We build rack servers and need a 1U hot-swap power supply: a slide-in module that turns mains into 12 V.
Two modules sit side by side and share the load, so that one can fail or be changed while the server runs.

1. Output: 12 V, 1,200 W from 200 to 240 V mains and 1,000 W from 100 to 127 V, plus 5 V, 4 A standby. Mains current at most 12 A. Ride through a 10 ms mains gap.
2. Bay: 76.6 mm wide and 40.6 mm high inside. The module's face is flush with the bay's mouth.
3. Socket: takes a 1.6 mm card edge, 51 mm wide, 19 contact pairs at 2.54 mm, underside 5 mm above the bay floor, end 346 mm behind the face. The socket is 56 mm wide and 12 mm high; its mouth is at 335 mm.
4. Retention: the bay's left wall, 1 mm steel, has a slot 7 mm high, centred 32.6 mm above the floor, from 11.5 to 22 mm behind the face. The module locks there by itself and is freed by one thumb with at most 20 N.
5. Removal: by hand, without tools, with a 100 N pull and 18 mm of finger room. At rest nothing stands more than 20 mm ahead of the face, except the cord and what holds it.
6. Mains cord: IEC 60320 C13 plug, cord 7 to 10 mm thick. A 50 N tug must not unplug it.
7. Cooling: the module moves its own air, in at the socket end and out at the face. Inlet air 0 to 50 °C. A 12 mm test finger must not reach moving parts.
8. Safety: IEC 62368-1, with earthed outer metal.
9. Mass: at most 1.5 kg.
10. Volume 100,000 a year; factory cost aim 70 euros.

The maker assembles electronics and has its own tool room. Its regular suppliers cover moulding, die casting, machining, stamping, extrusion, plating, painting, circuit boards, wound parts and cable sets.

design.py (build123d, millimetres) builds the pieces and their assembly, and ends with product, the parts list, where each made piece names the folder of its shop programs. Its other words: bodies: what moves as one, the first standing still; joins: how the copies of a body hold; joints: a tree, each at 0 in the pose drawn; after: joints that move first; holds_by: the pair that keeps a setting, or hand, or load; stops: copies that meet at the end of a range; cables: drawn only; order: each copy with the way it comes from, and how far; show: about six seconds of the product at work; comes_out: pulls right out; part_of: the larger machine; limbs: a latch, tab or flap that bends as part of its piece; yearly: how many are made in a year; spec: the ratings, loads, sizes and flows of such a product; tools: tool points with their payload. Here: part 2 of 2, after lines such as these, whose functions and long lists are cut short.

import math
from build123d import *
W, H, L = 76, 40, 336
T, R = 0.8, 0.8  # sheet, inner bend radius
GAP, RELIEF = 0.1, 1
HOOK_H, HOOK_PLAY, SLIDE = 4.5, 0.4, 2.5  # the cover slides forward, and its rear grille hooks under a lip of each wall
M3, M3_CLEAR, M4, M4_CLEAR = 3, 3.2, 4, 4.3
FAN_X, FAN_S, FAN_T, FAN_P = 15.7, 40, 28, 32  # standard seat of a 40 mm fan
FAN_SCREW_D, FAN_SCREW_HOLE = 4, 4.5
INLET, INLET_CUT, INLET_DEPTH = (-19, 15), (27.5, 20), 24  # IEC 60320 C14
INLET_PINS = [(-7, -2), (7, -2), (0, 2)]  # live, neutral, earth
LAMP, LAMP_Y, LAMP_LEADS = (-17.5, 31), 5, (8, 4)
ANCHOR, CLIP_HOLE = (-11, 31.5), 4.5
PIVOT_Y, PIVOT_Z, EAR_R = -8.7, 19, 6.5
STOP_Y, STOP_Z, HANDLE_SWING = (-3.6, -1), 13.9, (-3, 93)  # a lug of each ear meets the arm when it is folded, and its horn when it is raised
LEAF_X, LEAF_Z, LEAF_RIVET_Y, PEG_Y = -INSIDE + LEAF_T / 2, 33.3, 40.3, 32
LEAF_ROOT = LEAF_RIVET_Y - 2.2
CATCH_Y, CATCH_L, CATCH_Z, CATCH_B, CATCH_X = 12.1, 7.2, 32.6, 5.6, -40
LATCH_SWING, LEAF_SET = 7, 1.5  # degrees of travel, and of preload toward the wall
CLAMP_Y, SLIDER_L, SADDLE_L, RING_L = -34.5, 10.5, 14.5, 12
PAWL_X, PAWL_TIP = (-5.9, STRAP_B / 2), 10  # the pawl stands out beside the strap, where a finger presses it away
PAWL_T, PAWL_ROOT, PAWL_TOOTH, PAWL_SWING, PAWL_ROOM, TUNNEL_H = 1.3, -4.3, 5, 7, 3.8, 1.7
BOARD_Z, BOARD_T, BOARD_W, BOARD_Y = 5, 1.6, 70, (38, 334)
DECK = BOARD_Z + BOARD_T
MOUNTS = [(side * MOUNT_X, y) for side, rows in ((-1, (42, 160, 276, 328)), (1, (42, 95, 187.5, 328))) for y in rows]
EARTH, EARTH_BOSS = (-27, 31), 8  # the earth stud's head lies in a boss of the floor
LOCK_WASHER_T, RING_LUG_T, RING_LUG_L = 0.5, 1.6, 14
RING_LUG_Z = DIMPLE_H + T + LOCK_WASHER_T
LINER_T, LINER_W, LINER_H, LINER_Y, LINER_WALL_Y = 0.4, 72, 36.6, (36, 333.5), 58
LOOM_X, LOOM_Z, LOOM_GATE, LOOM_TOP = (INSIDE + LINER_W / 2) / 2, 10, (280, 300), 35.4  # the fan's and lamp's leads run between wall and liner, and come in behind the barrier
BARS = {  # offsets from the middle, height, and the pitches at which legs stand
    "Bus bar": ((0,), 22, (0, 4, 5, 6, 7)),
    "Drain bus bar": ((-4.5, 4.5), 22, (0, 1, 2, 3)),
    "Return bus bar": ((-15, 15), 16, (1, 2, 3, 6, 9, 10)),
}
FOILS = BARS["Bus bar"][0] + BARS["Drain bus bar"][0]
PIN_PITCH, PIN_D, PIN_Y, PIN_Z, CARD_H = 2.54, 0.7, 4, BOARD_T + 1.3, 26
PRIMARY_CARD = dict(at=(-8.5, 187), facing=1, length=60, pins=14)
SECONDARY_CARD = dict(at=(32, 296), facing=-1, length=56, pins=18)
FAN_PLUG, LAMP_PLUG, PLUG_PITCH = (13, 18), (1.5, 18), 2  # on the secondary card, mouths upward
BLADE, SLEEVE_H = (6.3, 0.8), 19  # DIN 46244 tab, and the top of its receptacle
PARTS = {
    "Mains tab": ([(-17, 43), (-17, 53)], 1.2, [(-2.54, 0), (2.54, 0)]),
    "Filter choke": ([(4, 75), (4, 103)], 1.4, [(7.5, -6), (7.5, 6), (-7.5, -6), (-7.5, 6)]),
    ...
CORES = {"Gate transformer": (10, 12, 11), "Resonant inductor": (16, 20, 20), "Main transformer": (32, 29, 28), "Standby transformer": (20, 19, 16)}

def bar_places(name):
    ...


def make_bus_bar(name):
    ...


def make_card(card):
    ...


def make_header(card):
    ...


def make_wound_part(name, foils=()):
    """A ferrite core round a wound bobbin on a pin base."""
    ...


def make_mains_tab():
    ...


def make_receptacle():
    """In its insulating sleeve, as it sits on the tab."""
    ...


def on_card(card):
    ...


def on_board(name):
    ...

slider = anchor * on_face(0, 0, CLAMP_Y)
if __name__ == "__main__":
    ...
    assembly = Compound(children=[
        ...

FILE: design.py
        *[place * make_wound_part("Main transformer", FOILS) for place in on_board("Main transformer")],  # Main transformer
        *[place * make_wound_part("Standby transformer") for place in on_board("Standby transformer")],  # Standby transformer
        *[Pos(x, y, DECK) * make_bus_bar("Bus bar") for x, y in bar_places("Bus bar")],  # Bus bar
        *[Pos(x, y, DECK) * make_bus_bar("Drain bus bar") for x, y in bar_places("Drain bus bar")],  # Drain bus bar

        *[Pos(x, y, DECK) * make_bus_bar("Return bus bar") for x, y in bar_places("Return bus bar")],  # Return bus bar
        *[place * make_mains_tab() for place in on_board("Mains tab")],  # Mains tab
        *[place * make_receptacle() for place in on_board("Mains tab")],  # Mains receptacle
        on_card(PRIMARY_CARD) * make_card(PRIMARY_CARD),  # Primary card-1
        on_card(SECONDARY_CARD) * make_card(SECONDARY_CARD),  # Secondary card-1
        on_card(PRIMARY_CARD) * make_header(PRIMARY_CARD),  # Primary header-1
        on_card(SECONDARY_CARD) * make_header(SECONDARY_CARD),  # Secondary header-1
    ])


def copies(name, count=1, first=1):
    return [f"{name}-{k}" for k in range(first, first + count)]


def made(name, material, finish, **more):
    return {name: {"folder": name.lower().replace(" ", "_"), "material": material, "finish": finish, **more}}


def bought(name, what, material, finish, grams, **more):
    return {name: {"bought": what, "material": material, "finish": finish, "grams": grams, **more}}


def thread(d, pitch, start, end, male=True):
    return [{"male": male, "d": d, "pitch": pitch, "from": list(start), "to": list(end)}]


def put(names, way, travel=45):
    return {"put": [names] if isinstance(names, str) else names, "from": list(way), "travel": travel}


def lead(d, colour, *points):
    return {"d": d, "finish": f"{colour} plastic", "through": [["case", list(at), list(way)] for at, way in points]}


def to_plug(plug, pin, lane):
    """Along a lane between the wall and the liner, up, and over the secondary card into a plug."""
    x, y, _ = (on_card(SECONDARY_CARD) * Pos(plug[0] - pin * PLUG_PITCH, plug[1], BOARD_T + 2.5)).position
    z = LOOM_Z + 1.1 * (5 - lane)
    return (*[((LOOM_X, along, z), BEHIND) for along in (LINER_Y[0] + 4, y - 10)], ((LOOM_X, y, LOOM_TOP - 4), ABOVE), ((x + 4, y, LOOM_TOP), LEFT), ((x, y, DECK + CARD_H - 2), BELOW))


def sink_steps(name, devices, screws):
    return {"group": name, "steps": [{"put": [f"{name} heat sink-1"]}, put(f"{name} thermal pad-1", LEFT), put(devices, LEFT), put(screws, LEFT)]}


def card_steps(name, way):
    return {"group": name, "steps": [{"put": [f"{name} card-1"]}, put(f"{name} header-1", way)]}


ABOVE, BELOW, LEFT, RIGHT, AHEAD, BEHIND = (0, 0, 1), (0, 0, -1), (-1, 0, 0), (1, 0, 0), (0, -1, 0), (0, 1, 0)
GALVANISED, FAN = "galvanised steel DX51D", "fan 40 x 28 12 V 12 W 28 CFM 700 Pa, four wires"
wound = [*copies("Filter choke", 2), "PFC choke-1", *copies("Bulk capacitor", 2), *[f"{name}-1" for name in CORES]]
bars = [copy for name in BARS for copy in copies(name, len(BARS[name][0]))]
devices = ["Bridge rectifier-1", "Boost MOSFET-1", "Boost diode-1", *copies("Power MOSFET", 2)]
labels = ["Rating label-1", "Code label-1", "Round label-1"]
live, neutral, earth = [(INLET[0] - x, INLET_DEPTH, INLET[1] - y) for x, y in INLET_PINS]
live_tab, neutral_tab = [(x, y, DECK + SLEEVE_H) for x, y in PARTS["Mains tab"][0]]
pawl_root = -TUNNEL_H / 2 - PAWL_T / 2

product = {
    "name": "1U hot-swap server power module, 1200 W",
    "yearly": 100000,
    "part_of": "rack server",
    "pieces": {
        **made("Base", GALVANISED, "zinc steel"),
        **made("Cover", GALVANISED, "zinc steel"),
        **made("Front panel", GALVANISED, "zinc steel"),
        **made("Fan plate", "stainless steel 304", "#4a4a4c paint", flexible=True),
        **made("Handle", "structural steel S355", "zinc steel"),
        **made("Pivot rivet", "cold-heading steel C10C", "zinc steel", set=True),
        **made("Latch leaf", "stainless steel 420", "stainless steel"),  # formed soft and hardened, as its bends are too tight for hard strip
        **made("Thumb tab", "PC-ABS V0", "#6e3540 plastic"),
        **made("Strap", "PA6 V0", "black plastic", flexible=True),
        **made("Cord clamp", "PA6 V0", "black plastic"),
        **made("Rating label", "PET", "white plastic"),
        **made("Code label", "PET", "white plastic"),
        **made("Round label", "PET", "#c8733a plastic"),
        **made("Liner", "PC V0", "black plastic", flexible=True),
        **made("Top liner", "PC V0", "black plastic"),
        **made("PFC heat sink", "aluminium 6063-T6", "aluminium"),
        **made("LLC heat sink", "aluminium 6063-T6", "aluminium"),
        **made("PFC thermal pad", "silicone", "grey rubber"),  # both pads are glass-backed and ceramic-filled, 3 W/mK and 4 kV
        **made("LLC thermal pad", "silicone", "grey rubber"),
        **made("Bus bar", "copper", "tin"),
        **made("Drain bus bar", "copper", "tin"),  # these also cool the rectifiers
        **made("Return bus bar", "copper", "tin"),
        **made("Main board", "FR4", "green plastic"),
        **made("Primary card", "FR4", "green plastic"),
        **made("Secondary card", "FR4", "green plastic"),
        **bought("Fan frame", FAN, "pbt, glass-filled", "black plastic", 28),
        **bought("Fan rotor", FAN, "pbt, glass-filled", "black plastic", 21),
        **bought("Hub label", "self-adhesive PET disc, 23 mm", "PET", "light grey plastic", 0.1),  # it comes on the fan
        **bought("Inlet", "IEC appliance inlet C14, 15 A 250 V, snap-in, 0.8 mm panel", "pa6", "black plastic", 11),
        **bought("Lamp holder", "snap-in panel holder for a 3 mm LED", "pa6", "black plastic", 0.1),
        **bought("Status LED", "LED 3 mm, green and amber, two leads, 10 mA", "epoxy", "#3d5a40 plastic", 0.1),
        **bought("Filter choke", "common-mode choke 2 x 2 mH 16 A", "ferrite, copper", "copper", 28),
        **bought("PFC choke", "toroidal boost choke 250 uH 16 A", "iron powder, copper", "copper", 105),
        **bought("Bulk capacitor", "electrolytic capacitor 470 uF 450 V 105 C, ripple 2 A at 100 Hz and 3 A at 50 kHz, 25 x 50", "aluminium", "black plastic", 42),
        **bought("Gate transformer", "gate drive transformer 1:1:1, secondaries in antiphase", "ferrite, copper", "#d8b830 plastic", 3),
        **bought("Resonant inductor", "ferrite inductor 12 uH, 10 A rms, 40 A peak", "ferrite, copper", "#d8b830 plastic", 24),
        **bought("Main transformer", "ferrite transformer 16:1:1, 70 uH, copper foil secondary 100 A with solder tabs, reinforced insulation", "ferrite, copper", "#d8b830 plastic", 125),
        **bought("Standby transformer", "flyback transformer EF20, 5 V 4 A and 18 V, reinforced insulation", "ferrite, copper", "#d8b830 plastic", 15),
        **bought("Bridge rectifier", "bridge rectifier GBJ2508 25 A 800 V, loss 19 W at 100 V", "epoxy, copper", "black plastic", 7),
        **bought("Boost MOSFET", "MOSFET TO-247 600 V 60 mOhm, gate 20 V, loss 12 W at 100 V", "epoxy, copper", "black plastic", 6),
        **bought("Power MOSFET", "MOSFET TO-247 600 V 60 mOhm, gate 20 V, fast body diode, loss 5 W", "epoxy, copper", "black plastic", 6),
        **bought("Boost diode", "SiC diode C3D16065D, TO-247 with both anodes joined, 650 V 16 A, loss 5 W", "epoxy, copper", "black plastic", 6),
        **bought("Primary header", "right-angle pin header 1 x 14, 2.54", "brass, pa6", "black plastic", 1.1),
        **bought("Secondary header", "right-angle pin header 1 x 18, 2.54", "brass, pa6", "black plastic", 1.4),
        **bought("Mains tab", "board tab terminal 6.3 x 0.8, DIN 46244, 20 A", "brass, tinned", "tin", 0.5),
        **bought("Mains receptacle", "fully insulated crimp receptacle 6.3 x 0.8 for 2.5 mm2, 20 A", "pa6, brass", "white plastic", 1.2),
        **bought("Earth lug", "bare ring terminal 2.5 mm2, M4", "copper, tinned", "tin", 1.2),
        **bought("Earth stud", "self-clinching stud M4 x 10 for thin sheet, ribbed", "zinc steel", "zinc steel", 0.9, threads=thread(M4, 0.7, (0, 0, T + 0.5), (0, 0, 10))),
        **bought("Toothed washer", "toothed lock washer DIN 6798 M4", "zinc steel", "zinc steel", 0.1),
        **bought("Standoff", "self-clinching standoff M3 x 5 for thin sheet, knurled", "zinc steel", "zinc steel", 0.3, threads=thread(M3, 0.5, (0, 0, BOARD_Z), (0, 0, 0), male=False)),
        **bought("Clinch nut", "self-clinching nut M3 for 0.8 sheet, knurled", "zinc steel", "zinc steel", 0.25, threads=thread(M3, 0.5, (0, 0, T), (0, 0, -1.5), male=False)),

        **bought("Panel rivet", "countersunk tubular rivet 3 x 3, as set", "zinc steel", "zinc steel", 0.06, set=True),
        **bought("Leaf rivet", "countersunk tubular rivet 3 x 2.8, as set", "zinc steel", "zinc steel", 0.05, set=True),
        **bought("Cover screw", "countersunk screw M3 x 5, undercut head", "zinc steel", "zinc steel", 0.3, threads=thread(M3, 0.5, (0, 0, 0), (0, 0, -4))),
        **bought("Fan screw", "countersunk thread-forming fan screw 4 x 9", "zinc steel", "zinc steel", 0.7, threads=thread(FAN_SCREW_D, -1.4, (0, 0, -T), (0, 0, -9))),
        **bought("Wave washer", "wave washer 4.3 x 9 x 0.12, three waves, 0.75 free, 25 N at 0.5", "spring steel", "bright steel", 0.05, flexible=True),
        "Earth nut": {"bought": "ISO10511 M4"},
        "Board screw": {"bought": "ISO7045 M3x6"},  # all M3 screws carry a locking patch
        "Sink screw": {"bought": "ISO7045 M3x6"},
        "Device screw": {"bought": "ISO7045 M3x10"},
    },
    "bodies": {
        "case": ["Base-1"],
        "handle": ["Handle-1", *copies("Pivot rivet", 2)],
        "rotor": ["Fan rotor-1"],
        "strap": ["Strap-1"],
        "clamp": ["Cord clamp-1"],
    },
    "joins": [
        *[[name, "Base-1", "press"] for name in (*copies("Standoff", len(MOUNTS)), "Earth stud-1", "Clinch nut-1")],  # clinched: the sheet flows into a groove
        *[[name, "Front panel-1", "stake"] for name in copies("Panel rivet", 4)],
        ["Leaf rivet-1", "Latch leaf-1", "stake"],
        *[[name, "Handle-1", "stake"] for name in copies("Pivot rivet", 2)],
        *[[name, "Cover-1", "glue"] for name in (*labels, "Top liner-1")],
        # the chokes and the bulk capacitors are also bedded in silicone
        *[[name, "Main board-1", "solder"] for name in (*wound, *devices, *bars, *copies("Mains tab", 2), "Primary header-1", "Secondary header-1")],
        *[["Main transformer-1", name, "solder"] for name in bars[:len(FOILS)]],
        *[[f"Mains receptacle-{k}", f"Mains tab-{k}", "press"] for k in (1, 2)],
        ["Primary header-1", "Primary card-1", "solder"],
        ["Secondary header-1", "Secondary card-1", "solder"],
        ["Clinch nut-2", "Front panel-1", "press"],  # clinched
        ["Thumb tab-1", "Latch leaf-1", "press"],
        ["Fan plate-1", "Fan frame-1", "glue"],
        ["Hub label-1", "Fan frame-1", "glue"],
        ["Liner-1", "Base-1", "glue"],
        ["Inlet-1", "Front panel-1", "snap"],
        ["Lamp holder-1", "Front panel-1", "snap"],
        ["Status LED-1", "Lamp holder-1", "press"],  # it clicks into a groove of the holder
    ],
    "joints": [
        {"name": "handle", "type": "hinge", "on": "case", "moves": "handle", "at": [0, PIVOT_Y, PIVOT_Z], "axis": [-1, 0, 0], "range": list(HANDLE_SWING), "holds_by": ["Wave washer-1", "Handle-1"]},
        {"name": "fan", "type": "hinge", "on": "case", "moves": "rotor", "at": [FAN_X, T, H / 2], "axis": [0, 1, 0]},
        {"name": "swivel", "type": "hinge", "on": "case", "moves": "strap", "at": [ANCHOR[0], 0, ANCHOR[1]], "axis": [0, 1, 0], "holds_by": ["Strap-1", "Front panel-1"]},
        # the pawl is lifted only to draw the clamp back; toward the plug it ratchets by itself
        {"name": "clamp", "type": "slide", "on": "strap", "moves": "clamp", "at": [ANCHOR[0], CLAMP_Y, ANCHOR[1]], "axis": [0, 1, 0], "range": [-66, 24],
         "after": {"pawl": PAWL_SWING}, "comes_out": True, "holds_by": ["pawl", "Strap-1"]},
    ],
    "limbs": [
        # the leaf bends along its length: at the stop the catch has gone in 2.7 and the tab has turned 9 degrees
        {"name": "latch", "of": "Latch leaf-1", "box": [[-W, -20, 0], [0, LEAF_ROOT, H]], "at": [LEAF_X, LEAF_ROOT, CATCH_Z], "axis": [0, 0, 1],
         "range": [0, LATCH_SWING], "with": ["Thumb tab-1"]},
        {"name": "pawl", "of": "Cord clamp-1", "box": [[PAWL_X[0] - 0.3, 0.5 - PAWL_ROOM, PAWL_ROOT + GAP], [PAWL_X[1] + 0.3, -GAP, PAWL_TIP + 1]],
         "at": list((slider * Pos(0, pawl_root, PAWL_ROOT)).position), "axis": list(Plane(slider).x_dir), "range": [0, PAWL_SWING]},
    ],
    "stops": [
        *[{"joint": "handle", "at": angle, "between": ["Handle-1", "Base-1"]} for angle in HANDLE_SWING],
        {"joint": "latch", "at": LATCH_SWING, "between": ["latch", "Front panel-1"]},
    ],
    "cables": [  # the mains leads are soldered and sleeved on the inlet before it is fitted; those of fan and lamp are taped to the case and end in plugs
        lead(2.8, "brown", (live, BEHIND), ((live[0] - 1, 32, 26), ABOVE), ((live_tab[0] + 2, 38, 32), BEHIND), (live_tab, BELOW)),
        lead(2.8, "blue", (neutral, BEHIND), ((neutral[0], 37, 25), ABOVE), ((neutral_tab[0] - 4, 47, 33), BEHIND), (neutral_tab, BELOW)),
        lead(2.8, "#8cb82a", (earth, BEHIND), ((-5, 34, 12), BELOW), ((EARTH[0] + RING_LUG_L, EARTH[1], RING_LUG_Z + 2.1), LEFT)),
        *[lead(1, colour, ((FAN_X + FAN_S / 2 - 1, T + FAN_T, LOOM_Z + 1.1 * (5 - k)), BEHIND), *to_plug(FAN_PLUG, k, k)) for k, colour in enumerate(("black", "red", "yellow", "blue"))],
        *[lead(1, colour, ((LAMP[0] + (k - 0.5) * PIN_PITCH, LAMP_Y + LAMP_LEADS[k], LAMP[1]), BEHIND), ((-7, 28 + k, LAMP[1]), BEHIND), ((-1, 33 + 1.1 * k, 22), BELOW),
               *[((x, 33 + 1.1 * k, T + 0.6), RIGHT) for x in (6, 28)], *to_plug(LAMP_PLUG, k, 4 + k)) for k, colour in enumerate(("white", "orange"))],
    ],
    "order": [
        {"put": ["Base-1"]},
        put([*copies("Standoff", len(MOUNTS)), "Earth stud-1", "Clinch nut-1"], BELOW, 12),
        {"group": "face", "steps": [{"put": ["Front panel-1"]}, put("Clinch nut-2", BELOW, 10)]},
        put("@face", AHEAD, 30),
        put(copies("Panel rivet", 2), LEFT, 10),
        put(copies("Panel rivet", 2, 3), RIGHT, 10),
        {"put": ["Latch leaf-1"], "path": [[3.6, 0, 0], [0, 0, 20]]},
        put("Leaf rivet-1", LEFT, 10),
        put("Thumb tab-1", AHEAD, 20),
        put("Inlet-1", AHEAD),
        put("Lamp holder-1", AHEAD, 20),
        {"put": ["Status LED-1"], "path": [[0, 12, 0], [0, 0, 20]]},
        {"group": "blower", "steps": [{"put": ["Fan frame-1", "Fan rotor-1"]}, put("Hub label-1", AHEAD, 10)]},
        {"put": ["@blower"], "path": [[0, 0, 0.9], [0, 9, 0], [0, 0, 45]]},
        put(copies("Fan screw", 4), AHEAD, 25),
        put("Fan plate-1", ABOVE, 10),
        put(copies("Wave washer", 2), AHEAD, 15),  # a dab of grease and a slave pin hold each until the rivet follows
        put("Handle-1", BELOW, 25),
        put("Pivot rivet-1", LEFT, 10),
        put("Pivot rivet-2", RIGHT, 10),
        put("Toothed washer-1", ABOVE), put("Earth lug-1", ABOVE), put("Earth nut-1", ABOVE),
        {"put": ["Liner-1"], "path": [[0, 0, 4.5], [0, 22, 0], [0, 0, 45]]},
        sink_steps("PFC", ["Bridge rectifier-1", "Boost MOSFET-1", "Boost diode-1"], copies("Device screw", 3)),
        sink_steps("LLC", copies("Power MOSFET", 2), copies("Device screw", 2, 4)),
        card_steps("Primary", RIGHT),
        card_steps("Secondary", LEFT),
        {"group": "board", "steps": [
            {"put": ["Main board-1"]},
            put(bars + copies("Mains tab", 2), ABOVE),
            put(wound, ABOVE),
            *[put(f"@{name}", ABOVE) for name in ("PFC", "LLC", "Primary", "Secondary")],
            put(copies("Sink screw", 4), BELOW, 12)]},
        {"put": ["@board"], "path": [[0, 0, 4], [0, 20, 0], [0, 0, 45]]},
        put(copies("Board screw", len(MOUNTS)), ABOVE),
        put(copies("Mains receptacle", 2), ABOVE),
        {"group": "lid", "steps": [{"put": ["Cover-1"]}, put("Top liner-1", BELOW, 30)]},
        {"put": ["@lid"], "path": [[0, SLIDE, 0], [0, 0, 30]]},
        put(copies("Cover screw", 2), ABOVE, 10),
        put(labels, ABOVE, 10),
        put("Strap-1", AHEAD, 20),
        put("Cord clamp-1", AHEAD, 70),
    ],
    "show": [
        {"light": True, "seconds": 0.5},
        {"move": {"fan": 2160}, "seconds": 2, "steady": True},
        {"move": {"handle": 90}, "seconds": 1},
        {"move": {"latch": LATCH_SWING}, "seconds": 0.7},
        {"move": {"latch": 0, "handle": 0}, "seconds": 1},
        {"move": {"swivel": 76}, "seconds": 1},
    ],
    "spec": {
        "size": [W, None, H], "grams": 1310, "volts": 230, "watts": 1200,  # it takes 100 to 240 V, and gives 1000 W up to 127 V
        "mates": [["Inlet-1", "C14"], ["Front panel-1", "fan 40 seat"]],
        "swap": {"pull": [0, -1, 0], "grip": "Handle-1", "release": "latch", "tools": False, "undo": []},
        "air": {"in": [0, 1, 0], "watts": 100, "rise": 15},  # the loss at 100 V
        "amps": {"Bus bar-1": 111, **{name: 79 for name in bars[1:]}},  # rms of the half waves at 100 A
        "loads": [{"on": "Handle-1", "newtons": 100, "way": [0, -1, 0]}],
    },
}
